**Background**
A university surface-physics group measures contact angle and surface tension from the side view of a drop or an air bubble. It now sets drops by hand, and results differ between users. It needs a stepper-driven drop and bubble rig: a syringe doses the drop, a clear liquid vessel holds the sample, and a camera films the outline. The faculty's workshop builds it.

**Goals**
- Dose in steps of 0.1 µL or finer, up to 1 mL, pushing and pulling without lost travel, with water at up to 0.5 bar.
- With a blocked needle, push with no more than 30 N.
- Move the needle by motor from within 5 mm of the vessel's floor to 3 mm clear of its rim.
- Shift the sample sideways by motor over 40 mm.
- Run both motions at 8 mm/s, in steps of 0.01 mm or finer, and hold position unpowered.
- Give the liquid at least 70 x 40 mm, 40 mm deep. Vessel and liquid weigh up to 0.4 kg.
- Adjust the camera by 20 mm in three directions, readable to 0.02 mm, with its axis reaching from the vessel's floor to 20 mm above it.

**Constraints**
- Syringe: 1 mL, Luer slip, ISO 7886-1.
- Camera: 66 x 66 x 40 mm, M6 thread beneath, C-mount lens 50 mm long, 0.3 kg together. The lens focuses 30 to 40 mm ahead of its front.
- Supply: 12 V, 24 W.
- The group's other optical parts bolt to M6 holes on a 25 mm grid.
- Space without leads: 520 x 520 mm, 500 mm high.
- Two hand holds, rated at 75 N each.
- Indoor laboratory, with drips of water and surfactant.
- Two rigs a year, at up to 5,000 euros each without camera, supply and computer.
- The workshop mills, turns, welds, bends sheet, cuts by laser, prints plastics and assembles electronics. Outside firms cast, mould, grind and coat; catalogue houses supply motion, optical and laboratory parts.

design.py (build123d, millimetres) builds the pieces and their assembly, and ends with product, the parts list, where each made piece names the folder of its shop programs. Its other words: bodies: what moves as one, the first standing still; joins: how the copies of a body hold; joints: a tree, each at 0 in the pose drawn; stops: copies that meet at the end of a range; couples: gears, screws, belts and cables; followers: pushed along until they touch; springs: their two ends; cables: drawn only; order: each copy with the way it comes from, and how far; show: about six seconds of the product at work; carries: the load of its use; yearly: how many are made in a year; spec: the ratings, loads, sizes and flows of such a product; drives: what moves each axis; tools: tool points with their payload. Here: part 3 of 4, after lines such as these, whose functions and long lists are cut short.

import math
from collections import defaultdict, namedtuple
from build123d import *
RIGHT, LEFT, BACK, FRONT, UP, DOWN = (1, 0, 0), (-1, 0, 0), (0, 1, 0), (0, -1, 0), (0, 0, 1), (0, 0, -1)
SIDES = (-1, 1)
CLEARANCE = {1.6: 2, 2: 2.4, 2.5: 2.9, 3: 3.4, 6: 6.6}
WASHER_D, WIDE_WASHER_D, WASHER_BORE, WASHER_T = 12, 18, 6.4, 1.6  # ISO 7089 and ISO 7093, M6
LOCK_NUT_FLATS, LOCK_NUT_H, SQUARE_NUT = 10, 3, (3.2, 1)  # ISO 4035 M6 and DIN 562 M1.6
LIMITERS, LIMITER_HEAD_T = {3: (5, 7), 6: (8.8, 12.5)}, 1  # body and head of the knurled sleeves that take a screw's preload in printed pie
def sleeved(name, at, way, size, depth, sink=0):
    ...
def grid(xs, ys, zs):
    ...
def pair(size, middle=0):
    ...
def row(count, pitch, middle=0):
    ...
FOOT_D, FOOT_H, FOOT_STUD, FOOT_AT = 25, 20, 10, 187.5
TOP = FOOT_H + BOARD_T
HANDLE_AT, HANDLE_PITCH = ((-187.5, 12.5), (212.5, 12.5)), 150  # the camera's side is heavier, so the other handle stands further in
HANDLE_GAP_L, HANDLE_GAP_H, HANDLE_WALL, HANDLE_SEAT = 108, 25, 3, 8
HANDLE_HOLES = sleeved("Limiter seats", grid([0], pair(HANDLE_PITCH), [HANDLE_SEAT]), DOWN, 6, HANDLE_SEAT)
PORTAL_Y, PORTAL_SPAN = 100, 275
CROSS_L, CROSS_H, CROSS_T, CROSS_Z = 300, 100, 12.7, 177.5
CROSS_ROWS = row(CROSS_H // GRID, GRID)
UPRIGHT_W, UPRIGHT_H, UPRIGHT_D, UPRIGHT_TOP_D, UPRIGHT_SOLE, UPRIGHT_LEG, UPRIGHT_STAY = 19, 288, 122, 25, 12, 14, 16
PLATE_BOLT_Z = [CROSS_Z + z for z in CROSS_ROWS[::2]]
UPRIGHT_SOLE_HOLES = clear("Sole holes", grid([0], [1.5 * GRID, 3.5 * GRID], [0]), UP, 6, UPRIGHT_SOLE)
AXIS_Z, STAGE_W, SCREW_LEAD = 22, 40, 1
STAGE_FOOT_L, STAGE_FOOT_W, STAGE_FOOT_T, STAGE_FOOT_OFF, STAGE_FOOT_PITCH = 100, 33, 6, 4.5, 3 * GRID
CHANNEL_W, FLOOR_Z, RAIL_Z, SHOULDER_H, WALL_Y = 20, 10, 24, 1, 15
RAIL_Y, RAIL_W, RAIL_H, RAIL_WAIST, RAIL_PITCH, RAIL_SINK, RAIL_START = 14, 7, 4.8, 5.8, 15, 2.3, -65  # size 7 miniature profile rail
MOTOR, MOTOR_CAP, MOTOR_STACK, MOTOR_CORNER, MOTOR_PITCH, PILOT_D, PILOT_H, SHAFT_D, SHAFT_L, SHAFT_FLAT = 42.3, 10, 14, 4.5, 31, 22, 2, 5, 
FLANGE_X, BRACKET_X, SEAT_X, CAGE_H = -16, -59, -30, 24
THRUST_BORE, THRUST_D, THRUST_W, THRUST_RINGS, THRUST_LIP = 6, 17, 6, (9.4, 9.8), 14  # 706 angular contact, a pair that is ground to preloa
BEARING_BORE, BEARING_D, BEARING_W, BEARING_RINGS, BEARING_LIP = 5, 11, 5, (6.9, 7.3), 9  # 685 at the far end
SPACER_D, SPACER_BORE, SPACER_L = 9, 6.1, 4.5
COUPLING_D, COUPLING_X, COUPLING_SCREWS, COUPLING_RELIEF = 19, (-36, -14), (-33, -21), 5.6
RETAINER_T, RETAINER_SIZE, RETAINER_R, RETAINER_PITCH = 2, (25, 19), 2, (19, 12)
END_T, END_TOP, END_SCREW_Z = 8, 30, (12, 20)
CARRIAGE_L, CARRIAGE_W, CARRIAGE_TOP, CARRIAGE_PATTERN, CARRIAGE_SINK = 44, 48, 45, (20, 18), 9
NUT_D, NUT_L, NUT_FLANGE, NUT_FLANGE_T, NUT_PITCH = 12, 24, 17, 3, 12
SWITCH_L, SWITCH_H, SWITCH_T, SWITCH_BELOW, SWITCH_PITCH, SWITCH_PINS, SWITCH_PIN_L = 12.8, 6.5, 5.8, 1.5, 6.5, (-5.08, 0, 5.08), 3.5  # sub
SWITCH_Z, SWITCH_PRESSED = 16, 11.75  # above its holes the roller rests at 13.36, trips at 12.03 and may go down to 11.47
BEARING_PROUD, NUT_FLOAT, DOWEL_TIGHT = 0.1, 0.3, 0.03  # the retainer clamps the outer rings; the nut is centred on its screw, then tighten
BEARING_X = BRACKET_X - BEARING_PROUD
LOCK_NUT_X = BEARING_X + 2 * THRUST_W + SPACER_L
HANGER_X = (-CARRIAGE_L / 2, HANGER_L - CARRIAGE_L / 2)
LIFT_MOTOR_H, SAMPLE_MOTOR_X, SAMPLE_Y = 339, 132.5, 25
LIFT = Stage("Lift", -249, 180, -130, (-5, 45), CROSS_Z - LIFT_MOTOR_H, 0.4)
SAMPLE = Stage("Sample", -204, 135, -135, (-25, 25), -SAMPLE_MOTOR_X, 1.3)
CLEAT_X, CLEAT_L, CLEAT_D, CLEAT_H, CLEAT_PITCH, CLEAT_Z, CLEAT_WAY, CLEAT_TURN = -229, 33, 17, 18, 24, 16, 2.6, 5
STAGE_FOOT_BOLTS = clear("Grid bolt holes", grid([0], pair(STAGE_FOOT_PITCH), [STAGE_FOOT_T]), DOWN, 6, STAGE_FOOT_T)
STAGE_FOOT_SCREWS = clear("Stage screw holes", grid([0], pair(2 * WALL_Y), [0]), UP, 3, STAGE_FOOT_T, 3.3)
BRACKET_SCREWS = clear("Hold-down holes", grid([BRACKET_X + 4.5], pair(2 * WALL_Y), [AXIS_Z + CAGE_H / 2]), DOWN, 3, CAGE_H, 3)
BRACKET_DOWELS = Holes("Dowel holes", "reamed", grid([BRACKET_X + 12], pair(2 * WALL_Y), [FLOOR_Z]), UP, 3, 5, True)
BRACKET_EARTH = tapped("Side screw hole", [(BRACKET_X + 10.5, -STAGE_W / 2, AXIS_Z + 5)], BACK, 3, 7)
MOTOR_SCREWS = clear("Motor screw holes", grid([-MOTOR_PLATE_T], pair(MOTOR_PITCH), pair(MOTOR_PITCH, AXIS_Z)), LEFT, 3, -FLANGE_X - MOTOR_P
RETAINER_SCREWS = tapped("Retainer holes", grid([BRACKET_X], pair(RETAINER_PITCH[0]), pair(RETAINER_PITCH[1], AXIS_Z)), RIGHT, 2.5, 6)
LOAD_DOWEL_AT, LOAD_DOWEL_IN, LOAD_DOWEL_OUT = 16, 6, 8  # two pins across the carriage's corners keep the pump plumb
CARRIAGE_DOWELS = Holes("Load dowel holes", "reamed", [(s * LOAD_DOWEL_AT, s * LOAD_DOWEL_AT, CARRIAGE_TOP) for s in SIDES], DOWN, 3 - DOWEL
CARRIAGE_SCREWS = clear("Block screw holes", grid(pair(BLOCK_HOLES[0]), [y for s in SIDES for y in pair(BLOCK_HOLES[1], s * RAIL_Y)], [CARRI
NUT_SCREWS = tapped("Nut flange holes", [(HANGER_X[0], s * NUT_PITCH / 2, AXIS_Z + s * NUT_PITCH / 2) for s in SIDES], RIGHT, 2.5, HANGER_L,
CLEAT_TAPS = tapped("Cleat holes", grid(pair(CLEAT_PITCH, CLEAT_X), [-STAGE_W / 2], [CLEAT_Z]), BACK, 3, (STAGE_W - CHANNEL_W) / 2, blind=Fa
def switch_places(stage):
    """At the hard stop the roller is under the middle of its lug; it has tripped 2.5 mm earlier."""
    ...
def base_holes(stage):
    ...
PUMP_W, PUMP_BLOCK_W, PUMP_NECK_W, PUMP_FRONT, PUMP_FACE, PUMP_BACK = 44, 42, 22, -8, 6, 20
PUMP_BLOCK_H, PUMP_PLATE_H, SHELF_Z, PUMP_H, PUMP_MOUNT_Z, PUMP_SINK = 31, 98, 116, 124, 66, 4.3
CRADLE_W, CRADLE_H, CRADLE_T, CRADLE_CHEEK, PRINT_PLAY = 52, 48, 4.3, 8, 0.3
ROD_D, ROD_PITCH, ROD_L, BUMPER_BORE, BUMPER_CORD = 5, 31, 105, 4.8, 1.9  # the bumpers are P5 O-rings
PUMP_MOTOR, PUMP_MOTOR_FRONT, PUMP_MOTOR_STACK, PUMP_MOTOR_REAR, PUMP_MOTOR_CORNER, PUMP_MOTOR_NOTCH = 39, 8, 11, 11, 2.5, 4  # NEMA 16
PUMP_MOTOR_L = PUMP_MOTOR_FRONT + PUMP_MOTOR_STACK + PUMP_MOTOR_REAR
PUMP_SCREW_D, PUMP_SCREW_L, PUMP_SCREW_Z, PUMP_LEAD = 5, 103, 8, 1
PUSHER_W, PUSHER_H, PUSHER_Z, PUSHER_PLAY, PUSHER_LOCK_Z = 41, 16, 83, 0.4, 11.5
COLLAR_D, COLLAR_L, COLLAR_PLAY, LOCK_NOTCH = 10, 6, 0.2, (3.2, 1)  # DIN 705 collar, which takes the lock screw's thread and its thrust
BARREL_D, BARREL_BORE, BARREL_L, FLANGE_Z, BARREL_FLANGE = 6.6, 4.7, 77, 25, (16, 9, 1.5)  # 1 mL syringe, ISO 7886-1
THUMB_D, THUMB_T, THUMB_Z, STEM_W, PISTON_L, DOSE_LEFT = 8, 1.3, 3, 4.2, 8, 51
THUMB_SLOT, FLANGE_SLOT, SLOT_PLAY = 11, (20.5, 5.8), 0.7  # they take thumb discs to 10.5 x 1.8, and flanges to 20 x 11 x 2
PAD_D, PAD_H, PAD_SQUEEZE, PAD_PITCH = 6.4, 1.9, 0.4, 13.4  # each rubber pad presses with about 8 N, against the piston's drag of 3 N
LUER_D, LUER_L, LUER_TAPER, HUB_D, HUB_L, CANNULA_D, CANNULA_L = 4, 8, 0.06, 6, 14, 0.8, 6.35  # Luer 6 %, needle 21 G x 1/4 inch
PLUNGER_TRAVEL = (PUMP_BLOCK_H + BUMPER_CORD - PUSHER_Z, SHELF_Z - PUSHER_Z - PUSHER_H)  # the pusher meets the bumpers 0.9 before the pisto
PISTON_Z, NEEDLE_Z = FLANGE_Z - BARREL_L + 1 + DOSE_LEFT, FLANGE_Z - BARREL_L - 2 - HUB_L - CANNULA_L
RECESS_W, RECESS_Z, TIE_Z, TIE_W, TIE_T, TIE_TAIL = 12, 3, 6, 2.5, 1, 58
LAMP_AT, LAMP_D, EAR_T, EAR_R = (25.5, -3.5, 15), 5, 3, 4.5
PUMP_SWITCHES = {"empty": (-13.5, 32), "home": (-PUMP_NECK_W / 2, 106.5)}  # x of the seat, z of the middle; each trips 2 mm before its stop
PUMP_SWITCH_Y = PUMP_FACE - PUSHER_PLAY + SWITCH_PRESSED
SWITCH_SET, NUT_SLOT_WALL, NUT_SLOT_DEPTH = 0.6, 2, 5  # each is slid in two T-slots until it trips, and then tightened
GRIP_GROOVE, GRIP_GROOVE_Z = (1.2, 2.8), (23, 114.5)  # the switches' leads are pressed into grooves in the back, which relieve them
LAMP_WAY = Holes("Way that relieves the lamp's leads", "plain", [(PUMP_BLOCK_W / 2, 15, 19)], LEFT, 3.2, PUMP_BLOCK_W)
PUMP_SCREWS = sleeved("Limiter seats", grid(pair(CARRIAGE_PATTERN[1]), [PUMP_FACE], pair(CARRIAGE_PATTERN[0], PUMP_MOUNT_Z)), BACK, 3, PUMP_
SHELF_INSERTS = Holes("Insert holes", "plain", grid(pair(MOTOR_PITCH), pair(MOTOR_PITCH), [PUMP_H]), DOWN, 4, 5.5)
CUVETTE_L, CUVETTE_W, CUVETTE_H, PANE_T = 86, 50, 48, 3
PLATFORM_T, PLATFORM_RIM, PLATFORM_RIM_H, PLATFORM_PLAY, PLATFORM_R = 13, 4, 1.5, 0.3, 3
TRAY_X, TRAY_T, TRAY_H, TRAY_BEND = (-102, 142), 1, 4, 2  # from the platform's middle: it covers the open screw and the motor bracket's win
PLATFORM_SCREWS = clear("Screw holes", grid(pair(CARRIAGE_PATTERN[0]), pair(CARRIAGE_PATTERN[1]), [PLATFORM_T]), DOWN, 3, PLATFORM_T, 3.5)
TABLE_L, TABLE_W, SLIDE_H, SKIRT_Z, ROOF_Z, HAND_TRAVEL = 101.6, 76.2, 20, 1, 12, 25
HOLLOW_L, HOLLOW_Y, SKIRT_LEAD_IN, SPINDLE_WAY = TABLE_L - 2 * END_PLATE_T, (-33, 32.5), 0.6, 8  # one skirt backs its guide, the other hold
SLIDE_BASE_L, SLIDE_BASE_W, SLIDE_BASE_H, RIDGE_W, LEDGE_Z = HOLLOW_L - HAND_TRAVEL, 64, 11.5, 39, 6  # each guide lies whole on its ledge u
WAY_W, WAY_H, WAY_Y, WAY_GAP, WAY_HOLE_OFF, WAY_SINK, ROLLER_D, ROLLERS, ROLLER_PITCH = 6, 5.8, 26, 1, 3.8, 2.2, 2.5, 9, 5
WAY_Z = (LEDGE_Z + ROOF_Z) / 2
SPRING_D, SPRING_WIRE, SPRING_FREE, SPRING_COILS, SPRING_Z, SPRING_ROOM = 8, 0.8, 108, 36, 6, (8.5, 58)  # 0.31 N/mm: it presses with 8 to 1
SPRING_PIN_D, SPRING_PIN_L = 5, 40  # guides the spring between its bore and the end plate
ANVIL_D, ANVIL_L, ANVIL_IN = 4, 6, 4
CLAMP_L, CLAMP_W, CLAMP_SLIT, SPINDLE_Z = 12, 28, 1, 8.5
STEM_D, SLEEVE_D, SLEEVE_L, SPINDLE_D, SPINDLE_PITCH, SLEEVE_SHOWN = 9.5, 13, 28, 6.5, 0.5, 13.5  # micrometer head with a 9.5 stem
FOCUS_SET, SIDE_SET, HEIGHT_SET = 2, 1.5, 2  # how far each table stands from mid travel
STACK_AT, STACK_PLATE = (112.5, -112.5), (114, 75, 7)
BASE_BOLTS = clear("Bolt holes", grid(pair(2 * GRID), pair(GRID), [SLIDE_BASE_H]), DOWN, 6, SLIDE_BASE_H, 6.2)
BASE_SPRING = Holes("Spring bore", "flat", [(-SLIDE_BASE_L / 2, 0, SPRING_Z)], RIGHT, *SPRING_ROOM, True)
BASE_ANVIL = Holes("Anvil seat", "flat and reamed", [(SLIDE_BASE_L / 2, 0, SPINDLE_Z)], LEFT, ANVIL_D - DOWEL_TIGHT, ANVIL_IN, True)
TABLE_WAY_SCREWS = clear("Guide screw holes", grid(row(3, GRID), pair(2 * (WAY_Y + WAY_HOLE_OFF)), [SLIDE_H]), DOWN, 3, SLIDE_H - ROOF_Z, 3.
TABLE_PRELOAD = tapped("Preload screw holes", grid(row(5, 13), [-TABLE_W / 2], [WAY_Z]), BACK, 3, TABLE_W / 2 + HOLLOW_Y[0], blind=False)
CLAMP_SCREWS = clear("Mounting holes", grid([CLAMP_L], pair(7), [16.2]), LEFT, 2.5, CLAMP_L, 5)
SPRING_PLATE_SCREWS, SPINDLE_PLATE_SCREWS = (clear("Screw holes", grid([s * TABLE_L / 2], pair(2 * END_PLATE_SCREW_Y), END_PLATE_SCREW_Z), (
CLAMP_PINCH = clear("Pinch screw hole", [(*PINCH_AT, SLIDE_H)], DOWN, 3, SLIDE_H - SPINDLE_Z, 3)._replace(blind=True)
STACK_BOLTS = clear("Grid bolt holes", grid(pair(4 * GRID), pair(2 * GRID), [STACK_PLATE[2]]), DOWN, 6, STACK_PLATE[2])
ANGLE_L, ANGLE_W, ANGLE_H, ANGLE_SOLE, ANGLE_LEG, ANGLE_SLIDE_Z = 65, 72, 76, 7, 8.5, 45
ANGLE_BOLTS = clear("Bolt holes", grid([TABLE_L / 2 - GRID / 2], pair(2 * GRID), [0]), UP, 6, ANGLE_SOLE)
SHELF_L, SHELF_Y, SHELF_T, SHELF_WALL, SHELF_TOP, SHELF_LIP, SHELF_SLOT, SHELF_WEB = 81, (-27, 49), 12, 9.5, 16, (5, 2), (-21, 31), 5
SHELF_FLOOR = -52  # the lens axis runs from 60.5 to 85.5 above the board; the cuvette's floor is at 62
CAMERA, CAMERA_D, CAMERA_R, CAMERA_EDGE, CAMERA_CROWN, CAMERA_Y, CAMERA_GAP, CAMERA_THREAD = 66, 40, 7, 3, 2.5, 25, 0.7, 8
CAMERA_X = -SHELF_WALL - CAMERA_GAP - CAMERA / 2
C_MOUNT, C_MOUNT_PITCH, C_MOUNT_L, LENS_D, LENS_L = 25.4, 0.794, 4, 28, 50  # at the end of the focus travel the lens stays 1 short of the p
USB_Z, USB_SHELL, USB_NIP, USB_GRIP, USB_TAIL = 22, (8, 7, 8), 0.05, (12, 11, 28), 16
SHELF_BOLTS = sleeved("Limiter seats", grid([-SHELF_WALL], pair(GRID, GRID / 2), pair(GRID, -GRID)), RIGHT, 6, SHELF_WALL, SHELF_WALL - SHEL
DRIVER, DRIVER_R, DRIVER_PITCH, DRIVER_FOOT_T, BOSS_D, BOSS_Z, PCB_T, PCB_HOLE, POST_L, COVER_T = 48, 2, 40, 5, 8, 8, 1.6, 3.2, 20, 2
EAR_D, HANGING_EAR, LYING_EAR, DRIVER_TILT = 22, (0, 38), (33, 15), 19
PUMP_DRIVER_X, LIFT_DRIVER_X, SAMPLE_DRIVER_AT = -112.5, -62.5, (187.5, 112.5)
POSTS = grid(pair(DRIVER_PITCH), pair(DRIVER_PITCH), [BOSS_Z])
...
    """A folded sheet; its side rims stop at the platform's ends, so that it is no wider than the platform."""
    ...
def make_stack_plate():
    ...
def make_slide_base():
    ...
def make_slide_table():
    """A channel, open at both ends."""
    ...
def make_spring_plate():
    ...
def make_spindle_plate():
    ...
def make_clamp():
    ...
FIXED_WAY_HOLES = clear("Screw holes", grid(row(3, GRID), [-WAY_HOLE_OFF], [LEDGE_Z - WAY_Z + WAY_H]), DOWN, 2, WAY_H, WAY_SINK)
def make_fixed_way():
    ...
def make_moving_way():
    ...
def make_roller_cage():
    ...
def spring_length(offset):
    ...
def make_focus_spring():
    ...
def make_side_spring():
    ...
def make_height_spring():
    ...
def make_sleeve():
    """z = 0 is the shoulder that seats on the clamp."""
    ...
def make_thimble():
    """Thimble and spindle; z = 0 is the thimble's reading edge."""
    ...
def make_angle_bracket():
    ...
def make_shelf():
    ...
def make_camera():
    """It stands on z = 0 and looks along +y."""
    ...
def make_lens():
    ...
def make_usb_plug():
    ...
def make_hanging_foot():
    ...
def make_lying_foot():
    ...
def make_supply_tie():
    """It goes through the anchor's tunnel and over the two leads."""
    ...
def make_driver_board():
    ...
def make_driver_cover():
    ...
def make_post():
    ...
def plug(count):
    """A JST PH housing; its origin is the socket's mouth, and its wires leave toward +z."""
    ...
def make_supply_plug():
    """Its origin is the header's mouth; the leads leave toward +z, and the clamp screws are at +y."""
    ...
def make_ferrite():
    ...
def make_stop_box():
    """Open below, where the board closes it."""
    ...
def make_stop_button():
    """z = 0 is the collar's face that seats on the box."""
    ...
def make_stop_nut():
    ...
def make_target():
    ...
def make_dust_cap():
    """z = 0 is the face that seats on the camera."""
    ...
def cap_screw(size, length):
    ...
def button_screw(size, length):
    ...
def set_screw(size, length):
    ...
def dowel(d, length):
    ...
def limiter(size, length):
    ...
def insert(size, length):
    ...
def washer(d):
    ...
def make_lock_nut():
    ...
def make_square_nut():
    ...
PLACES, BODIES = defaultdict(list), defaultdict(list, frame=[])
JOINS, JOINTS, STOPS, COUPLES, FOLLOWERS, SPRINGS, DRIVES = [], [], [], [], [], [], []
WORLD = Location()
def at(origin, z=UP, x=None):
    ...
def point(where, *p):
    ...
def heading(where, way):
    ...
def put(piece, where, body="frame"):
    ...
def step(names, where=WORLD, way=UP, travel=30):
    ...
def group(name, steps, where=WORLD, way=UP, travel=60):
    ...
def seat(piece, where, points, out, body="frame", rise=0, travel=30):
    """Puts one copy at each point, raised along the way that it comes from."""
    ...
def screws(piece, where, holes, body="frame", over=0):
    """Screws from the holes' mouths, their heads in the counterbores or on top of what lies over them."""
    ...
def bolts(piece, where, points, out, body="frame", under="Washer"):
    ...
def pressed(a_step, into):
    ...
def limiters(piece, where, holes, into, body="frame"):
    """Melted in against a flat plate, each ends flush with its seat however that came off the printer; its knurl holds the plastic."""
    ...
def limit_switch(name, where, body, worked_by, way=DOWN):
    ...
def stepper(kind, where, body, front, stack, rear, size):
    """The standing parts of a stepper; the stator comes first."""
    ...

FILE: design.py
def motor_stage(stage, where, socket_way, mount_way):
    """Returns the steps that build and mount a stage, and the place of its motor."""
    axis = stage.name.lower()
    slide, spin, holes = f"{axis} carriage", f"{axis} screw", base_holes(stage)
    on_axis = lambda x: where * at((x, 0, AXIS_Z), RIGHT, BACK)
    bearing = lambda kind, x: [put(f"{kind} outer ring", on_axis(x)), put(f"{kind} inner ring", on_axis(x), spin)]
    runner = where * Pos(stage.carriage, 0, 0)
    motor_at = where * at((0, 0, AXIS_Z), LEFT, socket_way)

    screw, nut = put(f"{stage.name} screw", on_axis(0), spin), put(f"{stage.name} nut", on_axis(stage.carriage + HANGER_X[0]), slide)
    carriage, far = put("Carriage", runner, slide), bearing("Bearing", stage.end - 0.5 - BEARING_W)
    JOINS.append([far[1], screw, "press"])
    spindle = [step([screw, nut]), step(carriage, where, RIGHT, 160), screws("Screw M2.5x8", runner, NUT_SCREWS, slide, NUT_FLANGE_T), step(far, where, LEFT, 10)]
    if stage is LIFT:
        spindle[1:2] = group("lift carriage", [step(carriage), pressed(screws("Dowel 3x14", runner, CARRIAGE_DOWELS, slide, -LOAD_DOWEL_IN), carriage)], where, RIGHT, 160)

    bracket, near = put("Motor bracket", where), [bearing("Thrust bearing", BEARING_X + k * THRUST_W) for k in (1, 0)]
    motor, rotor = stepper("Motor", motor_at, "frame", MOTOR_CAP, MOTOR_STACK, MOTOR_CAP, MOTOR), put("Motor rotor", where * at((0, 0, AXIS_Z), LEFT, FRONT), spin)
    # Every set screw, and the pusher's lock screw, goes in with thread locker
    set_screw_at = lambda x: seat("Set screw M3x6", where, [(x, 0, AXIS_Z + SHAFT_FLAT + 6)], UP, spin)
    head = [step(bracket), *[step(rings, where, LEFT, 15) for rings in near], step(put("Retainer", on_axis(BEARING_X - RETAINER_T)), where, LEFT, 10), screws("Screw M2.5x6", where, RETAINER_SCREWS, over=RETAINER_T + BEARING_PROUD),
            *group(f"{axis} spindle", spindle, where, LEFT, 45), step(put("Spacer", on_axis(LOCK_NUT_X - SPACER_L), spin), where, RIGHT, 50),
            *[step(put("Lock nut", on_axis(LOCK_NUT_X + k * LOCK_NUT_H), spin), where, RIGHT, 45) for k in (0, 1)],  # jammed on each other
            step(put("Coupling", on_axis(0), spin), where, RIGHT, 35), set_screw_at(COUPLING_SCREWS[0]), step(put("Motor plate", on_axis(0)), where, RIGHT, 15), step(motor + [rotor], where, RIGHT, 35),
            seat("Black screw M3x20", where, [(FLANGE_X, y, z) for _, y, z in MOTOR_SCREWS.at], LEFT), set_screw_at(COUPLING_SCREWS[1]), screws("Button screw M3x6", where, BRACKET_EARTH)]

    base = put(f"{stage.name} base", where)
    feet = [where * Pos(stage.feet + s * STAGE_FOOT_PITCH / 2, 0, 0) * Rot(0, 0, 90 + 90 * s) for s in SIDES]
    stops = screws("Screw M3x4", where, holes["stops"])
    steps = [step(base), step([put("Stage foot", foot) for foot in feet], where, DOWN), *[screws("Screw M3x8", foot, STAGE_FOOT_SCREWS) for foot in feet], stops,
             pressed(seat("Dowel 3x8", where, BRACKET_DOWELS.at, UP, rise=STAGE_FOOT_T - FLOOR_Z), base),
             step([put(f"{stage.name} rail", where * Pos(RAIL_START - stage.rail / 2, s * RAIL_Y, RAIL_Z)) for s in SIDES], where), screws("Screw M2x6", where, holes["rails"], over=RAIL_H - RAIL_SINK),
             step([put(f"{stage.name} block", runner * Pos(0, s * RAIL_Y, RAIL_Z), slide) for s in SIDES], where, LEFT, 140)]
    for end, x in zip(("low", "high"), switch_places(stage)):
        steps += limit_switch(f"{axis} {end} limit", where * at((x, STAGE_W / 2 + SWITCH_T, SWITCH_Z), FRONT, RIGHT), "frame", carriage)
    steps += [*group(f"{axis} head", head, where), screws("Screw M3x25", where, BRACKET_SCREWS), screws("Screw M2x6", runner, CARRIAGE_SCREWS, slide),
              step(put("End block", where * Pos(stage.end, 0, 0)), where, LEFT, 15), screws("Screw M3x16", where, holes["end"], over=END_T)]
    if "cleat" in holes:
        steps += [step(put("Cleat", where * at((CLEAT_X, -STAGE_W / 2, CLEAT_Z), FRONT, RIGHT)), where, FRONT), screws("Screw M3x16", where, CLEAT_TAPS, over=10)]

    JOINTS.append({"name": axis, "type": "slide", "on": "frame", "moves": slide, "at": point(runner, 0, 0, AXIS_Z), "axis": heading(where, RIGHT), "range": list(stage.travel)})
    JOINTS.append({"name": spin, "type": "hinge", "on": "frame", "moves": spin, "at": point(where, BRACKET_X + THRUST_W, 0, AXIS_Z), "axis": heading(where, RIGHT)})
    STOPS.extend({"joint": axis, "at": end, "between": [carriage, stop]} for end, stop in zip(stage.travel, stops["put"]))
    COUPLES.append({"follows": spin, "drive": axis, "ratio": -360 / SCREW_LEAD, "between": [screw, nut], "unit": True})
    # Microstepped at 1.3 A peak the motor gives 0.18 N m at rest and 0.14 at 600 rpm: 230 and 180 N through a 1 mm lead at 20 %. On the lift 0.4 A leaves 71 N. The thrust bearings bear 730 N. The screw locks itself, so there is no brake.
    DRIVES.append({"joint": axis, "by": [motor[0], rotor], "rated": round(150 * stage.amps / 1.3), "peak": round(230 * stage.amps / 1.3), "speed": 10})
    return [*group(f"{axis} stage", steps, WORLD, mount_way), *[s for foot in feet for s in bolts("Screw M6x16", foot, STAGE_FOOT_BOLTS.at, UP)]], motor_at


def syringe_pump(where):
    body, slide = "lift carriage", "pusher"
    pusher_at, motor_at, barrel_at = where * Pos(0, 0, PUSHER_Z), where * at((0, 0, PUMP_H), DOWN, LEFT), where * Pos(0, 0, FLANGE_Z)
    holder, pusher = put("Pump frame", where, body), put("Pusher", pusher_at, slide)
    motor = stepper("Pump motor", motor_at, body, PUMP_MOTOR_FRONT, PUMP_MOTOR_STACK, PUMP_MOTOR_REAR, PUMP_MOTOR)
    rotor, screw = put("Pump rotor", motor_at, "pump rotor"), put("Pump screw", pusher_at * Pos(0, 0, PUMP_SCREW_Z), slide)
    lamp = put("Lamp", where * at(Vector(LAMP_AT) + Vector(0, 0, 1), DOWN), body)
    rods = [put("Guide rod", where * Pos(x, 0, PUMP_H - ROD_L), body) for x in pair(ROD_PITCH)]
    bumpers = [put("Bumper", where * Pos(x, 0, PUMP_BLOCK_H + BUMPER_CORD / 2), body) for x in pair(ROD_PITCH)]
    JOINS.extend([ring, rod, "press"] for ring, rod in zip(bumpers, rods))
    cradle, collar = put("Pump cradle", where * Pos(0, PUMP_BACK, PUMP_MOUNT_Z), body), put("Collar", pusher_at * Pos(0, 0, PUSHER_LOCK_Z), slide)
    flange_pads = [put("Pad", where * at((x, 0, pad_seat(FLANGE_Z, BARREL_FLANGE[2])), DOWN), body) for x in pair(PAD_PITCH)]
    thumb_pad = put("Pad", pusher_at * at((0, 0, pad_seat(THUMB_Z, THUMB_T)), DOWN), slide)
    stick = lambda pads: {"put": pads, "path": [[0, 0, PAD_SQUEEZE + SLOT_PLAY - PAD_H - 0.1], [0, -15, 0]]}
    JOINS.extend([[collar, pusher, "glue"], [thumb_pad, pusher, "glue"], *([pad, holder, "glue"] for pad in flange_pads)])  # the collar with epoxy, the pads with their own adhesive
    steps = [step(holder), step(cradle, way=BACK), pressed(limiters("Limiter M3x14", where, PUMP_SCREWS, holder, body), cradle), pressed(screws("Insert M3x4", where, SHELF_INSERTS, body), holder), stick(flange_pads), step(lamp)]
    for end, (x, z) in PUMP_SWITCHES.items():
        switch_at = where * at((x - SWITCH_T, PUMP_SWITCH_Y, z), RIGHT, UP)
        nuts = [put("Square nut", switch_at * Pos(u, 0, SWITCH_T + NUT_SLOT_WALL), body) for u in pair(SWITCH_PITCH)]
        steps += [step(nuts, way=BACK, travel=10), *limit_switch(f"plunger {end}", switch_at, body, pusher, FRONT)]
    steps += [*group("pusher", [step(pusher), step(collar, way=BACK, travel=15), stick([thumb_pad])], where, FRONT), step(bumpers, where, FRONT), step(rods, travel=ROD_L + 5), step(motor + [rotor, screw], travel=40),
              screws("Screw M3x30", where, SHELF_INSERTS, body, PUMP_MOTOR_L - PUMP_MOTOR_NOTCH), seat("Screw M3x8", pusher_at, [(0, LOCK_NOTCH[1] - PUMP_SCREW_D / 2 - 8, PUSHER_LOCK_Z)], FRONT, slide)]
    barrel, needle = put("Barrel", barrel_at, body), put("Needle", barrel_at * Pos(0, 0, -BARREL_L - LUER_L), body)
    plunger, piston, tie = put("Plunger", where * Pos(0, 0, PISTON_Z), slide), put("Piston", where * Pos(0, 0, PISTON_Z), slide), put("Cable tie", where * Pos(0, 0, TIE_Z), body)
    steps += [*group("syringe", [step([barrel, plunger, piston]), step(needle, way=DOWN, travel=15)], way=FRONT), {"put": [tie], "in_place": "tied"}]
    JOINS.extend([[lamp, holder, "glue"], [needle, barrel, "press"], [tie, barrel, "tie"], [tie, holder, "tie"]])
    JOINTS.append({"name": "plunger", "type": "slide", "on": body, "moves": slide, "at": point(pusher_at, 0, 0, PUSHER_H / 2), "axis": list(UP), "range": list(PLUNGER_TRAVEL)})
    JOINTS.append({"name": "pump rotor", "type": "hinge", "on": body, "moves": "pump rotor", "at": point(motor_at, 0, 0, -PUMP_MOTOR_L / 2), "axis": list(UP)})
    STOPS.extend([{"joint": "plunger", "at": PLUNGER_TRAVEL[0], "between": [pusher, bumpers[0]]}, {"joint": "plunger", "at": PLUNGER_TRAVEL[1], "between": [pusher, holder]}])
    COUPLES.append({"follows": "pump rotor", "drive": "plunger", "ratio": -360 / PUMP_LEAD, "between": [rotor, screw], "unit": True})
    # Microstepped at 0.6 A peak, which keeps the printed shelf under 60 C, the motor gives 89 N at rest and 61 N at 6 mm/s; a full step doses 0.087 microlitres.
    # With a plastic syringe the driver's trimmer is set to 0.12 A: a blocked needle then stalls the motor at 18 N, before the hub lets go (35 N) or the plunger buckles (38 N).
    DRIVES.append({"joint": "plunger", "by": [motor[0], rotor], "rated": 12, "peak": 18, "speed": 6})
    return [{"group": "pump", "steps": steps}, {"put": ["@pump"], "path": [[0, -LOAD_DOWEL_OUT - 1, 0], [0, 0, 50], [0, -60, 0]]}, screws("Screw M3x20", where, PUMP_SCREWS, body, LIMITER_HEAD_T)], motor_at


def cuvette(where):
    body, floor_at = "sample carriage", where * Pos(0, 0, PLATFORM_T)
    platform, floor = put("Platform", where, body), put("Floor pane", floor_at, body)
    ends = [put("End pane", floor_at * at((s * (CUVETTE_L / 2 - PANE_T), 0, CUVETTE_H / 2), (s, 0, 0), BACK), body) for s in SIDES]
    longs = [put(name, floor_at * at((0, s * (CUVETTE_W / 2 - PANE_T), CUVETTE_H / 2), (0, s, 0), RIGHT), body) for s, name in zip(SIDES, ("Front pane", "Diffuser pane"))]
    JOINS.extend([*([wall, floor, "glue"] for wall in ends + longs), *([a, b, "glue"] for a in ends for b in longs), [floor, platform, "rests"]])  # two-part acrylic cement, which fills the cut edges' gaps
    panes = [step(floor), step(ends[0], way=LEFT), step(ends[1], way=RIGHT), step(longs[0], way=FRONT), step(longs[1], way=BACK)]
    return [step(put("Drip tray", where * Pos(0, 0, -TRAY_T), body)), step(platform), screws("Screw M3x16", where, PLATFORM_SCREWS, body), *group("cuvette", panes)]


def hand_slide(axis, where, offset, on):
    """Returns the steps that build a slide on what carries it, and the place of its table's top."""
    body, table_at = f"{axis} table", where * Pos(offset, 0, 0)
    clamp_at = table_at * Pos(TABLE_L / 2, 0, 0)
    base, table, clamp = put("Slide base", where, on), put("Slide table", table_at, body), put("Micrometer clamp", clamp_at, body)
    anvil = pressed(seat("Dowel 4x6", where, BASE_ANVIL.at, RIGHT, on, -ANVIL_IN, 8), base)
    steps = [step(base, where), screws("Screw M6x12", where, BASE_BOLTS, on), anvil]
    for s in SIDES:
        way_at = Pos(0, s * WAY_Y, WAY_Z) * Rot(0, 0, 90 - 90 * s)
        guide = [put("Fixed way", where * way_at, on), put("Roller cage", where * way_at, on), put("Moving way", table_at * way_at, body)]
        steps += [step(guide, where), screws("Screw M2x8", where * way_at, FIXED_WAY_HOLES, on)]
    spindle_plate, spring_plate = put("Spindle plate", table_at, body), put("Spring plate", table_at, body)
    floor = BASE_SPRING.depth - SLIDE_BASE_L / 2
    spring = put(f"{axis.title()} spring", where * at((floor, 0, SPRING_Z), LEFT), on)
    SPRINGS.append({"copy": spring, "from": [on, point(where, floor, 0, SPRING_Z)], "to": [body, point(where, floor - spring_length(offset), 0, SPRING_Z)]})
    pin = pressed(seat("Dowel 5x40", table_at, [(-TABLE_L / 2, 0, SPRING_Z)], RIGHT, body, travel=10), spring_plate)
    sleeve = put("Micrometer sleeve", clamp_at * at((CLAMP_L, 0, SPINDLE_Z), RIGHT, BACK), body)
    thimble = put("Micrometer thimble", clamp_at * at((CLAMP_L + SLEEVE_SHOWN - offset, 0, SPINDLE_Z), RIGHT, BACK), f"{axis} thimble")
    steps += [step(table, where), screws("Black screw M3x8", table_at, TABLE_WAY_SCREWS, body), screws("Set screw M3x5", table_at, TABLE_PRELOAD, body, HOLLOW_Y[1] + 5 - TABLE_W / 2),
              step(spindle_plate, where, RIGHT, 10), screws("Black screw M2x6", table_at, SPINDLE_PLATE_SCREWS, body), step(spring, where, LEFT, 75),
              *group(f"{axis} spring plate", [step(spring_plate), pin], where, LEFT, SPRING_PIN_L), screws("Black screw M2x6", table_at, SPRING_PLATE_SCREWS, body),
              step(clamp, where, RIGHT), screws("Black screw M2.5x16", clamp_at, CLAMP_SCREWS, body),
              step([sleeve, thimble], where, RIGHT, 45), screws("Black screw M3x16", clamp_at, CLAMP_PINCH, body)]
    travel = [end - offset for end in pair(HAND_TRAVEL)]
    JOINS.append([clamp, sleeve, "clamp"])
    JOINTS.append({"name": f"camera {axis}", "type": "slide", "on": on, "moves": body, "at": point(where, 0, 0, WAY_Z), "axis": heading(where, RIGHT), "range": travel})
    JOINTS.append({"name": f"{axis} micrometer", "type": "screw", "on": body, "moves": f"{axis} thimble", "at": point(clamp_at, CLAMP_L, 0, SPINDLE_Z), "axis": heading(where, LEFT),
                   "pitch": SPINDLE_PITCH, "range": [end * 360 / SPINDLE_PITCH for end in travel]})
    STOPS.extend({"joint": f"camera {axis}", "at": end, "between": [plate, base]} for end, plate in zip(travel, (spindle_plate, spring_plate)))
    FOLLOWERS.append({"joint": f"camera {axis}", "between": [thimble, anvil["put"][0]], "toward": -1})
    return steps, table_at * Pos(0, 0, SLIDE_H)


def camera_stack():
    plate_at = Pos(*STACK_AT, TOP)
    focus, focus_top = hand_slide("focus", plate_at * at((0, 0, STACK_PLATE[2]), UP, FRONT), FOCUS_SET, "frame")
    side, side_top = hand_slide("side", focus_top * Rot(0, 0, 90), SIDE_SET, "focus table")
    heel = side_top * Pos(-TABLE_L / 2, 0, 0)
    height, height_top = hand_slide("height", heel * at((0, 0, ANGLE_SLIDE_Z), LEFT, UP), HEIGHT_SET, "side table")
    body, shelf_at = "height table", Pos(height_top.position)
    camera_at = shelf_at * Pos(CAMERA_X, CAMERA_Y, SHELF_FLOOR)
    plug_at = camera_at * at((-CAMERA / 2, 0, USB_Z), LEFT, BACK)
    shelf, camera, plug = put("Camera shelf", shelf_at, body), put("Camera", camera_at, body), put("USB plug", plug_at, body)
    JOINS.append([plug, camera, "press"])  # held by the socket's springs, and pulled out by hand
    arm = [step(put("Angle bracket", heel, "side table")), *height, *group("shelf", [step(shelf), limiters("Limiter M6x5", shelf_at, SHELF_BOLTS, shelf, body)], way=LEFT),
           screws("Black button screw M6x12", shelf_at, SHELF_BOLTS, body, LIMITER_HEAD_T), step(camera),
           *bolts("Screw M6x20", camera_at, [(0, 0, -SHELF_T)], DOWN, body, "Wide washer"), step(put("Lens", camera_at * at((0, CAMERA_D / 2, CAMERA / 2), BACK), body), way=BACK, travel=10), step(plug, way=LEFT)]
    return [step(put("Stack plate", plate_at)), *bolts("Screw M6x16", plate_at, STACK_BOLTS.at, UP), *focus, *side, *group("camera arm", arm),
            *bolts("Screw M6x16", heel, [(x, y, ANGLE_SOLE) for x, y, _ in ANGLE_BOLTS.at], UP, "side table")], plug_at


def driver(name, piece, ear, ear_at, screw, sockets):
    """Returns the steps that build a driver, plug those sockets and fix it by its ear, and its place."""
    where = ear_at * Pos(-ear[0], -ear[1], 0)
    foot, ear_hole = put(piece, where), sleeved("Limiter seat", [(0, 0, DRIVER_FOOT_T)], DOWN, 6, DRIVER_FOOT_T)
    steps = [step(foot), pressed(seat("Insert M3x5", where, POSTS, UP), foot), limiters("Limiter M6x5", ear_at, ear_hole, foot), step(put("Driver board", where * Pos(0, 0, BOSS_Z)), where),
             seat("Post", where, POSTS, UP, rise=PCB_T), step(put("Driver cover", where * Pos(0, 0, BOSS_Z + PCB_T + POST_L)), where), seat("Button screw M3x6", where, POSTS, UP, rise=PCB_T + POST_L + COVER_T)]
    for way, along, nets in (SOCKETS[socket] for socket in sockets):
        across = Vector(abs(way[1]), abs(way[0]), 0)
        steps.append(step(put(f"Plug {len(nets)}", where * at(Vector(way) * SOCKET_MOUTH + across * along + Vector(0, 0, SOCKET_Z), way, across)), where, way, 10))
    if piece == "Lying foot":  # the supply comes in here
        tie = put("Supply tie", where * Pos(ANCHOR_X, SUPPLY_Y))
        JOINS.append([tie, foot, "tie"])
        steps += [step(put("Supply plug", where * at((-DRIVER / 2, SUPPLY_Y, SUPPLY_Z), LEFT, FRONT)), where, LEFT, 8), {"put": [tie], "in_place": "tied"}]
    return [*group(name, steps, where), screws(screw, ear_at, ear_hole, over=LIMITER_HEAD_T)], where


BOARD_AT = Pos(0, 0, TOP)
CROSS_AT = at((0, PORTAL_Y - CROSS_T, TOP + CROSS_Z), FRONT, RIGHT)
LIFT_AT = at((0, PORTAL_Y - CROSS_T, TOP + LIFT_MOTOR_H), FRONT, UP)
SAMPLE_AT = Pos(SAMPLE_MOTOR_X, SAMPLE_Y, TOP)
PUMP_AT = Pos((LIFT_AT * Pos(LIFT.carriage, 0, CARRIAGE_TOP)).position) * Pos(0, -PUMP_BACK - CRADLE_T, -PUMP_MOUNT_Z)
PLATFORM_AT = SAMPLE_AT * Pos(SAMPLE.carriage, 0, CARRIAGE_TOP + TRAY_T)
STOP_PLACE = BOARD_AT * Pos(*STOP_AT)

breadboard = put("Breadboard", BOARD_AT)
ORDER = [step(breadboard)]
for spot in grid(pair(2 * FOOT_AT), pair(2 * FOOT_AT), [FOOT_H]):
    ORDER.append(step([put("Foot", Pos(spot)), put("Foot stud", Pos(spot))], way=DOWN))
for hand, grip in zip(SIDES, HANDLE_AT):
    handle_at, upright_at = BOARD_AT * Pos(*grip), BOARD_AT * Pos(hand * PORTAL_SPAN / 2, PORTAL_Y)
    handle = put("Handle", handle_at)
    ORDER += [*group(handle.lower(), [step(handle), limiters("Limiter M6x8", handle_at, HANDLE_HOLES, handle)]), screws("Screw M6x16", handle_at, HANDLE_HOLES, over=LIMITER_HEAD_T),
              step(put("Upright", upright_at)), *[{"put": s["put"], "path": [[0, 0, s["travel"]], [30 * hand, 0, 0]]} for s in bolts("Screw M6x25", upright_at, [(x, y, UPRIGHT_SOLE) for x, y, _ in UPRIGHT_SOLE_HOLES.at], UP)]]
ORDER += [step(put("Cross plate", CROSS_AT), way=FRONT), seat("Screw M6x25", BOARD_AT, grid(pair(PORTAL_SPAN), [PORTAL_Y + UPRIGHT_LEG], PLATE_BOLT_Z), BACK, travel=100)]
lift_steps, LIFT_MOTOR_AT = motor_stage(LIFT, LIFT_AT, DOWN, FRONT)
sample_steps, SAMPLE_MOTOR_AT = motor_stage(SAMPLE, SAMPLE_AT, BACK, UP)
pump_steps, PUMP_MOTOR_AT = syringe_pump(PUMP_AT)
camera_steps, USB_AT = camera_stack()
pump_driver_steps, PUMP_DRIVER = driver("pump driver", "Hanging foot", HANGING_EAR, CROSS_AT * Pos(PUMP_DRIVER_X, CROSS_ROWS[-1]) * Rot(0, 0, DRIVER_TILT), "Black button screw M6x12", SOCKETS)
lift_driver_steps, LIFT_DRIVER = driver("lift driver", "Hanging foot", HANGING_EAR, CROSS_AT * Pos(LIFT_DRIVER_X, CROSS_ROWS[-1], -CROSS_T) * Rot(0, 180, 0), "Black button screw M6x12", ("bus a", "bus b", "motor", "limits"))
sample_driver_steps, SAMPLE_DRIVER = driver("sample driver", "Lying foot", LYING_EAR, BOARD_AT * Pos(*SAMPLE_DRIVER_AT) * Rot(0, 0, -90), "Screw M6x12", ("bus a", "motor", "limits"))
target, dust_cap = put("Target", BOARD_AT * Pos(*TARGET_AT) * Rot(0, 0, TARGET_TURN)), put("Dust cap", BOARD_AT * Pos(*DUST_CAP_AT, C_MOUNT_L))
JOINS += [[target, breadboard, "rests"], [dust_cap, breadboard, "rests"]]
stop_box = put("Stop box", STOP_PLACE)
stop_parts = [step(stop_box), limiters("Limiter M6x5", STOP_PLACE, STOP_SCREWS, stop_box), step(put("Stop button", STOP_PLACE * Pos(0, 0, STOP_H))),
              step(put("Stop nut", STOP_PLACE * Pos(0, 0, STOP_H - STOP_WALL)), way=DOWN, travel=STOP_H)]
stop_steps = [*group("stop", stop_parts), screws("Screw M6x12", STOP_PLACE, STOP_SCREWS, over=LIMITER_HEAD_T)]

ORDER += [*camera_steps, *sample_steps, *lift_steps, *cuvette(PLATFORM_AT), *pump_steps, *pump_driver_steps, *lift_driver_steps, *sample_driver_steps, *stop_steps, step([target, dust_cap])]


# ================================================================ Wiring
def poles(driver_at, socket):
    """For each wired pole of a driver's socket: the back of its plug, and a point straight out from it."""
    way, along, nets = SOCKETS[socket]
    across = Vector(abs(way[1]), abs(way[0]), 0)
    mouths = [Vector(way) * SOCKET_MOUTH + across * u + Vector(0, 0, SOCKET_Z) for u, net in zip(row(len(nets), SOCKET_PITCH, along), nets) if net]
    return [[("frame", point(driver_at, *(mouth + Vector(way) * out))) for out in (PLUG_OUT, 5)] for mouth in mouths]


def motor_poles(motor_at, size, z, body="frame"):
    return [[(body, point(motor_at, size / 2 + out, y, z)) for out in (7, 10)] for y in row(4, SOCKET_PITCH)]


def switch_poles(k, body="frame", outs=(0, 1.5)):
    """The common and the normally closed terminal of a switch."""
    tip = -SWITCH_BELOW - SWITCH_PIN_L
    return [[(body, point(PLACES["Switch"][k], x, tip - out, SWITCH_T / 2)) for out in outs] for x in SWITCH_PINS[::2]]


def middle(driver_at, socket):
    """Where a sheathed lead leaves its plug."""
    ends = poles(driver_at, socket)
    return [(body, [round((u + v) / 2, 3) for u, v in zip(a, b)]) for (body, a), (_, b) in zip(ends[0], ends[-1])]


def over_board(*points, body="frame"):
    return [(body, [x, y, h + TOP]) for x, y, h in points]


def on_pump(*points):
    return [(HEAD, point(PUMP_AT, *p)) for p in points]


def lead(d, colour, points):
    spots = [Vector(p) for _, p in points]
    legs = [(b - a).normalized() for a, b in zip(spots, spots[1:])]
    ways = [legs[0], *((a + b).normalized() for a, b in zip(legs, legs[1:])), legs[-1]]
    return {"d": d, "finish": f"{colour} plastic", "through": [[body, list(p), [round(v, 3) for v in way]] for (body, p), way in zip(points, ways)]}


def loom(d, colours, starts, run, ends, spread):
    """Wires side by side along one run, each from its own pole to its own pole."""
    return [lead(d, colour, start + [(body, [round(v + k * dv, 2) for v, dv in zip(p, spread)]) for body, p in run] + end[::-1])
            for k, colour, start, end in zip(row(len(colours), 1), colours, starts, ends)]


HEAD, PHASES, TWIN = "lift carriage", ("#e0c838", "#d0203c", "#2050d0", "#1e9a80"), ("#d0203c", "#2050d0")
LAMP_POLES = [[(HEAD, point(PLACES["Lamp"][0], s * 1.25, 0, -out)) for out in (4, 7)] for s in SIDES]
THROUGH_BLOCK = [(x, *LAMP_WAY.at[0][1:]) for x in (22.5, 18, -18, -22.5)]
SUPPLY_RUN = [*((-DRIVER / 2 - SUPPLY_BODY[2] + s * SUPPLY_ENTRY[1], SUPPLY_PITCH) for s in (1, -1)), *((x, SUPPLY_LEAD_D + 0.2) for x in pair(-ANCHOR_L, ANCHOR_X))]  # from the clamps through the tie: x, spacing
SUPPLY_POLES = [[("frame", point(SAMPLE_DRIVER, x, SUPPLY_Y + s * apart / 2, SUPPLY_Z)) for x, apart in SUPPLY_RUN] for s in SIDES]
STOP_WAY = [(0, STOP_H - STOP_DEEP - STOP_PIN_L), (-1.5, 9), (-7, 4), (-13, 1.8), (-18, 1.2), (-24, 1.2), (-30, 1.2)]  # from a terminal out of the box: y, z
STOP_POLES = [[("frame", point(STOP_PLACE, s * STOP_PIN, y, z)) for y, z in STOP_WAY] for s in SIDES]
FERRITE_AT, FERRITE_WAY = Vector(-165, 40, 124), Vector(-0.45, 0, -0.89)
ORDER.append(step(put("Ferrite", at(FERRITE_AT + Vector(0, 0, TOP), FERRITE_WAY)), way=FRONT))  # it is moulded on the host's lead and comes with it


def through_groove(k, edge):
    """For both leads of one pump switch: from the terminal round behind the frame, and leftward along the groove."""
    z, lead_d = GRIP_GROOVE_Z[k], GRIP_GROOVE[0]
    floor = PUMP_BACK - GRIP_GROOVE[1] + lead_d / 2 + 0.1
    runs = [on_pump((-8, 27 + j, (pin[0][1][2] - PUMP_AT.position.Z + z) / 2), (5 - 2 * j, 26, z), (8 - 2 * j, 22, z), (2, floor + j * lead_d, z), (-4, floor + j * lead_d, z), (edge, floor + j * lead_d, z))
            for j, pin in enumerate(switch_poles(4 + k, HEAD))]
    return [start + run for start, run in zip(switch_poles(4 + k, HEAD), runs)]


def through_cleat(k):
    """The run of one lift switch's leads: down the stage's side, under it, round the cleat, and up behind the cross plate."""
    turn, y = CLEAT_TURN + (k - 0.5) * 1.1, -STAGE_W / 2 - CLEAT_WAY / 2
    local = [(CLEAT_X + 14, 24 + 3 * k, 8), (CLEAT_X + turn + 1, 16, 2.5), (CLEAT_X + turn, -16, 2.5), (CLEAT_X + turn, y, 7), (CLEAT_X + turn, y, CLEAT_Z),
             (CLEAT_X, y, CLEAT_Z + turn), (CLEAT_X - turn, y, CLEAT_Z), (CLEAT_X - turn, y, 5)]
    return over_board(*[(-26, 79, 252), (-26, 77.5, 228), (-27.5, 77.5, 200)] * k, (-25 - 3 * k, 78.5, 166), (-24 - 3 * k, 78.5, 140)) + [("frame", point(LIFT_AT, *p)) for p in local] + over_board((16, 100, 108 + 2 * k), (-5, 108, 130 + 2 * k), (-80, 110, 140 + 2 * k), (-100, 112, 158 + 2 * k))


# Supply: 12 V from the bench supply (left out), limited to 2 A; the latching stop button in its positive lead stops all drives. Its two red leads are tied to the sample driver's foot and enter at its screw terminal; it
#   passes with the serial pair from driver to driver: sample "bus a" - lift "bus a", lift "bus b" - pump "bus b". The host's lead (ground and serial pair) ends at the pump's "bus a".
# Each driver: a 1.5 A fuse with a diode against reversed leads, a 5 V 0.1 A rail for its controller, and an A4988 chopper (2 A peak), off at rest; the JST PH plugs bear 2 A, the terminal 8 A.
# Sample motor (1.3 A) and its two switches: the sample driver's "motor" and "limits". Lift motor (0.4 A) and its two switches: the lift driver's.
# Pump motor (0.12 A), its two switches and the lamp (20 mA): the pump driver's "motor", "limits" and "lamp". Camera: 5 V, 0.3 A by its own USB lead.
# The leads to the pump hang in loops that leave 25 mm to spare at the top of the lift.
CABLES = [
    *loom(1.3, PHASES, motor_poles(PUMP_MOTOR_AT, PUMP_MOTOR, PUMP_MOTOR_REAR / 2 - PUMP_MOTOR_L, HEAD),
          over_board((-33, 19, 282), (-30, 24, 250), (-30.5, 33, 215), (-29.5, 34, 175), body=HEAD) + over_board((-33, 41, 155), (-42, 45, 170), (-43, 45, 202), (-51, 45, 226), (-64, 47, 232), (-76, 55, 220), (-71, 68, 206)),
          poles(PUMP_DRIVER, "motor"), (-0.9, 1, 0.6)),
    *loom(GRIP_GROOVE[0], TWIN, through_groove(0, -PUMP_BLOCK_W / 2), over_board((-28, 39, 166), body=HEAD) + over_board((-37, 46, 172), (-41, 51, 192), (-46, 55, 210), (-55, 60, 212), (-56, 64, 196), (-52, 69, 182), (-58, 73, 178)),
          poles(PUMP_DRIVER, "limits")[:2], (0.9, 0.9, 0)),
    *loom(GRIP_GROOVE[0], TWIN, through_groove(1, -PUMP_NECK_W / 2), over_board((-24, 38, 257.5), (-36, 43, 256), body=HEAD) + over_board((-55, 50, 236), (-63, 51, 214), (-60, 51, 192), (-49, 52, 173), (-39, 56, 172), (-38, 62, 184), (-48, 68, 190), (-59, 73, 185)),
          poles(PUMP_DRIVER, "limits")[2:], (0.9, 0.9, -0.5)),
    *loom(1, ("#d0203c", "#1e9a80"), LAMP_POLES, on_pump((26.5, 3, 26), (27.5, 11.5, 23), *THROUGH_BLOCK, (-28, 17, 18))
          + over_board((-36, 38, 166), (-42, 39, 184), (-49, 42, 198), (-56, 47, 190), (-50, 57, 168), (-52, 68, 163), (-58, 73, 168)), poles(PUMP_DRIVER, "lamp"), (0, 0.8, 0.9)),
    *loom(1.3, PHASES, motor_poles(SAMPLE_MOTOR_AT, MOTOR, -1.5 * MOTOR_CAP - MOTOR_STACK), over_board((156, 72, 21), (153, 89, 20), (163, 101, 17), (178, 107, 15)), poles(SAMPLE_DRIVER, "motor"), (1.2, -0.5, 0.5)),
    *loom(1, TWIN, switch_poles(2), over_board((-49, 53, 8), (-53, 63, 7.5), (-53, 76, 7), (-45, 85, 3), (-30, 87, 2), (0, 88, 1.5), (60, 89, 1.5), (120, 90, 2), (160, 97, 5)), poles(SAMPLE_DRIVER, "limits")[:2], (0, 1.1, 0)),
    *loom(1, TWIN, switch_poles(3), over_board((41, 52, 8), (49, 58, 7.5), (52, 74, 7), (60, 82, 3), (75, 85, 1.5), (120, 87, 2), (163, 95, 5)), poles(SAMPLE_DRIVER, "limits")[2:], (0, 1.1, 0)),
    *loom(1.3, PHASES, motor_poles(LIFT_MOTOR_AT, MOTOR, -1.5 * MOTOR_CAP - MOTOR_STACK), over_board((0, 104, 355), (-4, 106, 290), (-6, 108, 228), (-22, 118, 210), (-80, 122, 210), (-99, 116, 199)), poles(LIFT_DRIVER, "motor"), (1, 0, -1)),
    *[wire for k in (0, 1) for wire in loom(1, TWIN, switch_poles(k), through_cleat(k), poles(LIFT_DRIVER, "limits")[2 * k:], (1.1, 0, 0))],
    *loom(1.5, PHASES, poles(SAMPLE_DRIVER, "bus a"), over_board((156, 178, 18), (146, 166, 24), (130, 160, 24), (101, 180, 22), (70, 188, 20), (25, 170, 30), (0, 135, 85), (-12, 114, 148), (-20, 112, 166)), poles(LIFT_DRIVER, "bus a"), (0, 1.2, 1.1)),
    lead(2.6, "#e8708a", middle(LIFT_DRIVER, "bus b") + over_board((-78, 110, 217), (-86, 102, 230), (-89, 88, 231.5), (-92, 78, 223)) + middle(PUMP_DRIVER, "bus b")[::-1]),
    *loom(SUPPLY_LEAD_D, ("#d0203c", "#d0203c"), SUPPLY_POLES, over_board((188, 205, 14), (203, 201, 15), (222, 186, 16), (253, 141, 10), (276, 96, -10)), [over_board((286, 66, 1 - TOP), (283, 78, 1 - TOP)),
           STOP_POLES[1] + over_board((-20, -229, 1), (-12, -243, -13), (4, -255, 2 - TOP), (18, -260, 1 - TOP), (110, -270, 1 - TOP), (215, -262, 1 - TOP), (268, -195, 1 - TOP), (284, -60, 1 - TOP), (286, 60, 1 - TOP), (283, 74, 1 - TOP))], (-1, -2, 0)),
    lead(SUPPLY_LEAD_D, "#d0203c", STOP_POLES[0] + over_board((-29, -229, 1), (-24, -246, -14), (-10, -262, 2 - TOP), (2, -270, 1 - TOP), (70, -290, 1 - TOP))),
    lead(1.4, "#5aa84a", over_board((-113, 81.4, 222.2), (-115, 80.5, 227), (-112.5, 83, 233), (-109.5, 87, 231.5), (-109, 89, 228.4))),
    lead(HOST_LEAD_D, "black", middle(PUMP_DRIVER, "bus a") + over_board((-138, 64, 163), (-150, 46, 152), *[FERRITE_AT + FERRITE_WAY * u for u in pair(FERRITE_L + 2)], (-172, 26, 82), (-160, -5, 50), (-148, -45, 22), (-158, -90, 8), (-188, -128, 3.5), (-217, -166, 3.5), (-235, -200, -1), (-255, -225, 2 - TOP))),
    lead(4.2, "black", [("height table", point(USB_AT, 0, 0, USB_GRIP[2] + USB_TAIL + out)) for out in (0, 14)] + over_board((-150, -87, 47), (-202, -85, 36), (-255, -89, 28), (-295, -103, -5), (-325, -118, 2.2 - TOP))),
]


def copies(piece, shape):
    return [where * shape for where in PLACES[piece]]


if __name__ == "__main__":
    assembly = Compound(children=[
        *copies("Breadboard", make_breadboard()),  # Breadboard
        *copies("Cross plate", make_cross_plate()),  # Cross plate
        *copies("Upright", make_upright()),  # Upright
        *copies("Handle", make_handle()),  # Handle
        *copies("Stage foot", make_stage_foot()),  # Stage foot
        *copies("Lift base", make_lift_base()),  # Lift base
        *copies("Sample base", make_sample_base()),  # Sample base
        *copies("Motor bracket", make_motor_bracket()),  # Motor bracket
        *copies("Motor plate", make_motor_plate()),  # Motor plate
        *copies("End block", make_end_block()),  # End block
        *copies("Carriage", make_carriage()),  # Carriage
        *copies("Retainer", make_retainer()),  # Retainer
        *copies("Spacer", make_spacer()),  # Spacer
        *copies("Cleat", make_cleat()),  # Cleat
        *copies("Pump frame", make_pump_frame()),  # Pump frame
        *copies("Pump cradle", make_pump_cradle()),  # Pump cradle
        *copies("Pusher", make_pusher()),  # Pusher
        *copies("Guide rod", make_guide_rod()),  # Guide rod
        *copies("Platform", make_platform()),  # Platform
        *copies("Drip tray", make_drip_tray()),  # Drip tray
        *copies("Front pane", make_long_pane()),  # Front pane
        *copies("Diffuser pane", make_long_pane()),  # Diffuser pane
        *copies("End pane", make_end_pane()),  # End pane
        *copies("Floor pane", make_floor_pane()),  # Floor pane
        *copies("Stack plate", make_stack_plate()),  # Stack plate
        *copies("Slide base", make_slide_base()),  # Slide base
        *copies("Slide table", make_slide_table()),  # Slide table
        *copies("Spindle plate", make_spindle_plate()),  # Spindle plate
        *copies("Spring plate", make_spring_plate()),  # Spring plate
        *copies("Micrometer clamp", make_clamp()),  # Micrometer clamp
        *copies("Focus spring", make_focus_spring()),  # Focus spring
        *copies("Side spring", make_side_spring()),  # Side spring
        *copies("Height spring", make_height_spring()),  # Height spring
        *copies("Angle bracket", make_angle_bracket()),  # Angle bracket
        *copies("Camera shelf", make_shelf()),  # Camera shelf
        *copies("Hanging foot", make_hanging_foot()),  # Hanging foot
        *copies("Lying foot", make_lying_foot()),  # Lying foot
        *copies("Driver board", make_driver_board()),  # Driver board
        *copies("Driver cover", make_driver_cover()),  # Driver cover
        *copies("Stop box", make_stop_box()),  # Stop box
        *copies("Target", make_target()),  # Target
        *copies("Dust cap", make_dust_cap()),  # Dust cap
        *copies("Lift screw", lead_screw(LIFT)),  # Lift screw
        *copies("Lift nut", make_lead_nut()),  # Lift nut
        *copies("Lift rail", rail(LIFT)),  # Lift rail
        *copies("Lift block", make_rail_block()),  # Lift block
        *copies("Sample screw", lead_screw(SAMPLE)),  # Sample screw
        *copies("Sample nut", make_lead_nut()),  # Sample nut
        *copies("Sample rail", rail(SAMPLE)),  # Sample rail
        *copies("Sample block", make_rail_block()),  # Sample block
        *copies("Motor front cap", make_motor_front()),  # Motor front cap
        *copies("Motor rear cap", make_motor_rear()),  # Motor rear cap
        *copies("Motor stator", stepper_stator(MOTOR, MOTOR_CORNER + 1.5, -MOTOR_CAP, MOTOR_STACK)),  # Motor stator
        *copies("Motor coils", stepper_coils(MOTOR, -MOTOR_CAP, MOTOR_STACK)),  # Motor coils
        *copies("Motor bearing", motor_bearing(SHAFT_D)),  # Motor bearing
        *copies("Motor socket", make_motor_socket()),  # Motor socket
        *copies("Pump motor front cap", make_pump_motor_front()),  # Pump motor front cap
        *copies("Pump motor rear cap", make_pump_motor_rear()),  # Pump motor rear cap
        *copies("Pump motor stator", stepper_stator(PUMP_MOTOR, PUMP_MOTOR_CORNER + 5.5, -PUMP_MOTOR_FRONT, PUMP_MOTOR_STACK, CLEARANCE[3])),  # Pump motor stator
        *copies("Pump motor coils", stepper_coils(PUMP_MOTOR, -PUMP_MOTOR_FRONT, PUMP_MOTOR_STACK)),  # Pump motor coils
        *copies("Pump motor bearing", motor_bearing(8)),  # Pump motor bearing
        *copies("Pump motor socket", make_motor_socket()),  # Pump motor socket
        *copies("Motor rotor", make_motor_rotor()),  # Motor rotor
        *copies("Pump rotor", make_pump_rotor()),  # Pump rotor
        *copies("Pump screw", make_pump_screw()),  # Pump screw
        *copies("Coupling", make_coupling()),  # Coupling
        *copies("Bearing inner ring", bearing_ring(BEARING_BORE, BEARING_RINGS[0], BEARING_W)),  # Bearing inner ring
        *copies("Bearing outer ring", bearing_ring(BEARING_RINGS[1], BEARING_D, BEARING_W)),  # Bearing outer ring
        *copies("Thrust bearing inner ring", bearing_ring(THRUST_BORE, THRUST_RINGS[0], THRUST_W)),  # Thrust bearing inner ring
        *copies("Thrust bearing outer ring", bearing_ring(THRUST_RINGS[1], THRUST_D, THRUST_W)),  # Thrust bearing outer ring
        *copies("Lock nut", make_lock_nut()),  # Lock nut
        *copies("Square nut", make_square_nut()),  # Square nut
        *copies("Collar", make_collar()),  # Collar
        *copies("Pad", make_pad()),  # Pad
        *copies("Limiter M3x14", limiter(3, PUMP_BACK - PUMP_FACE - PUMP_SINK + CRADLE_T)),  # Limiter M3x14
        *copies("Limiter M6x5", limiter(6, SHELF_WEB)),  # Limiter M6x5
        *copies("Limiter M6x8", limiter(6, HANDLE_SEAT)),  # Limiter M6x8
        *copies("Washer", washer(WASHER_D)),  # Washer
        *copies("Wide washer", washer(WIDE_WASHER_D)),  # Wide washer
        *copies("Switch", make_switch_case()),  # Switch
        *copies("Switch lever", make_switch_lever()),  # Switch lever
        *copies("Switch terminals", make_switch_terminals()),  # Switch terminals
        *copies("Foot", make_foot()),  # Foot
        *copies("Foot stud", make_foot_stud()),  # Foot stud
        *copies("Barrel", make_barrel()),  # Barrel
        *copies("Plunger", make_plunger()),  # Plunger
        *copies("Piston", make_piston()),  # Piston
        *copies("Needle", make_needle()),  # Needle
        *copies("Cable tie", make_tie()),  # Cable tie
        *copies("Lamp", make_lamp()),  # Lamp
        *copies("Bumper", make_bumper()),  # Bumper
        *copies("Fixed way", make_fixed_way()),  # Fixed way
        *copies("Roller cage", make_roller_cage()),  # Roller cage
        *copies("Moving way", make_moving_way()),  # Moving way
        *copies("Micrometer sleeve", make_sleeve()),  # Micrometer sleeve
        *copies("Micrometer thimble", make_thimble()),  # Micrometer thimble
        *copies("Camera", make_camera()),  # Camera
        *copies("Lens", make_lens()),  # Lens
        *copies("USB plug", make_usb_plug()),  # USB plug
        *copies("Plug 2", plug(2)),  # Plug 2
        *copies("Plug 4", plug(4)),  # Plug 4
        *copies("Plug 5", plug(5)),  # Plug 5
        *copies("Plug 6", plug(6)),  # Plug 6
        *copies("Supply plug", make_supply_plug()),  # Supply plug
        *copies("Supply tie", make_supply_tie()),  # Supply tie
        *copies("Ferrite", make_ferrite()),  # Ferrite
        *copies("Stop button", make_stop_button()),  # Stop button
        *copies("Stop nut", make_stop_nut()),  # Stop nut
        *copies("Post", make_post()),  # Post
        *copies("Black button screw M6x12", button_screw(6, 12)),  # Black button screw M6x12
        *copies("Black screw M2.5x16", cap_screw(2.5, 16)),  # Black screw M2.5x16
        *copies("Black screw M2x6", cap_screw(2, 6)),  # Black screw M2x6
        *copies("Black screw M3x16", cap_screw(3, 16)),  # Black screw M3x16
        *copies("Black screw M3x20", cap_screw(3, 20)),  # Black screw M3x20
        *copies("Black screw M3x8", cap_screw(3, 8)),  # Black screw M3x8
        *copies("Button screw M3x6", button_screw(3, 6)),  # Button screw M3x6
        *copies("Dowel 3x8", dowel(3, 8)),  # Dowel 3x8
        *copies("Dowel 3x14", dowel(3, LOAD_DOWEL_IN + LOAD_DOWEL_OUT)),  # Dowel 3x14
        *copies("Dowel 4x6", dowel(4, 6)),  # Dowel 4x6
        *copies("Dowel 5x40", dowel(SPRING_PIN_D, SPRING_PIN_L)),  # Dowel 5x40
        *copies("Insert M3x4", insert(3, 4)),  # Insert M3x4
        *copies("Insert M3x5", insert(3, 5)),  # Insert M3x5
        *copies("Screw M2.5x6", cap_screw(2.5, 6)),  # Screw M2.5x6
        *copies("Screw M2.5x8", cap_screw(2.5, 8)),  # Screw M2.5x8
        *copies("Screw M1.6x10", cap_screw(1.6, 10)),  # Screw M1.6x10
        *copies("Screw M2x6", cap_screw(2, 6)),  # Screw M2x6
        *copies("Screw M2x8", cap_screw(2, 8)),  # Screw M2x8
        *copies("Screw M3x16", cap_screw(3, 16)),  # Screw M3x16
        *copies("Screw M3x20", cap_screw(3, 20)),  # Screw M3x20
        *copies("Screw M3x25", cap_screw(3, 25)),  # Screw M3x25
        *copies("Screw M3x30", cap_screw(3, 30)),  # Screw M3x30
        *copies("Screw M3x4", cap_screw(3, 4)),  # Screw M3x4
        *copies("Screw M3x8", cap_screw(3, 8)),  # Screw M3x8
        *copies("Screw M6x12", cap_screw(6, 12)),  # Screw M6x12
        *copies("Screw M6x16", cap_screw(6, 16)),  # Screw M6x16
        *copies("Screw M6x20", cap_screw(6, 20)),  # Screw M6x20
        *copies("Screw M6x25", cap_screw(6, 25)),  # Screw M6x25
        *copies("Set screw M3x5", set_screw(3, 5)),  # Set screw M3x5
        *copies("Set screw M3x6", set_screw(3, 6)),  # Set screw M3x6
    ])


def made(folder, material, finish):
    return {"folder": folder, "material": material, "finish": finish}
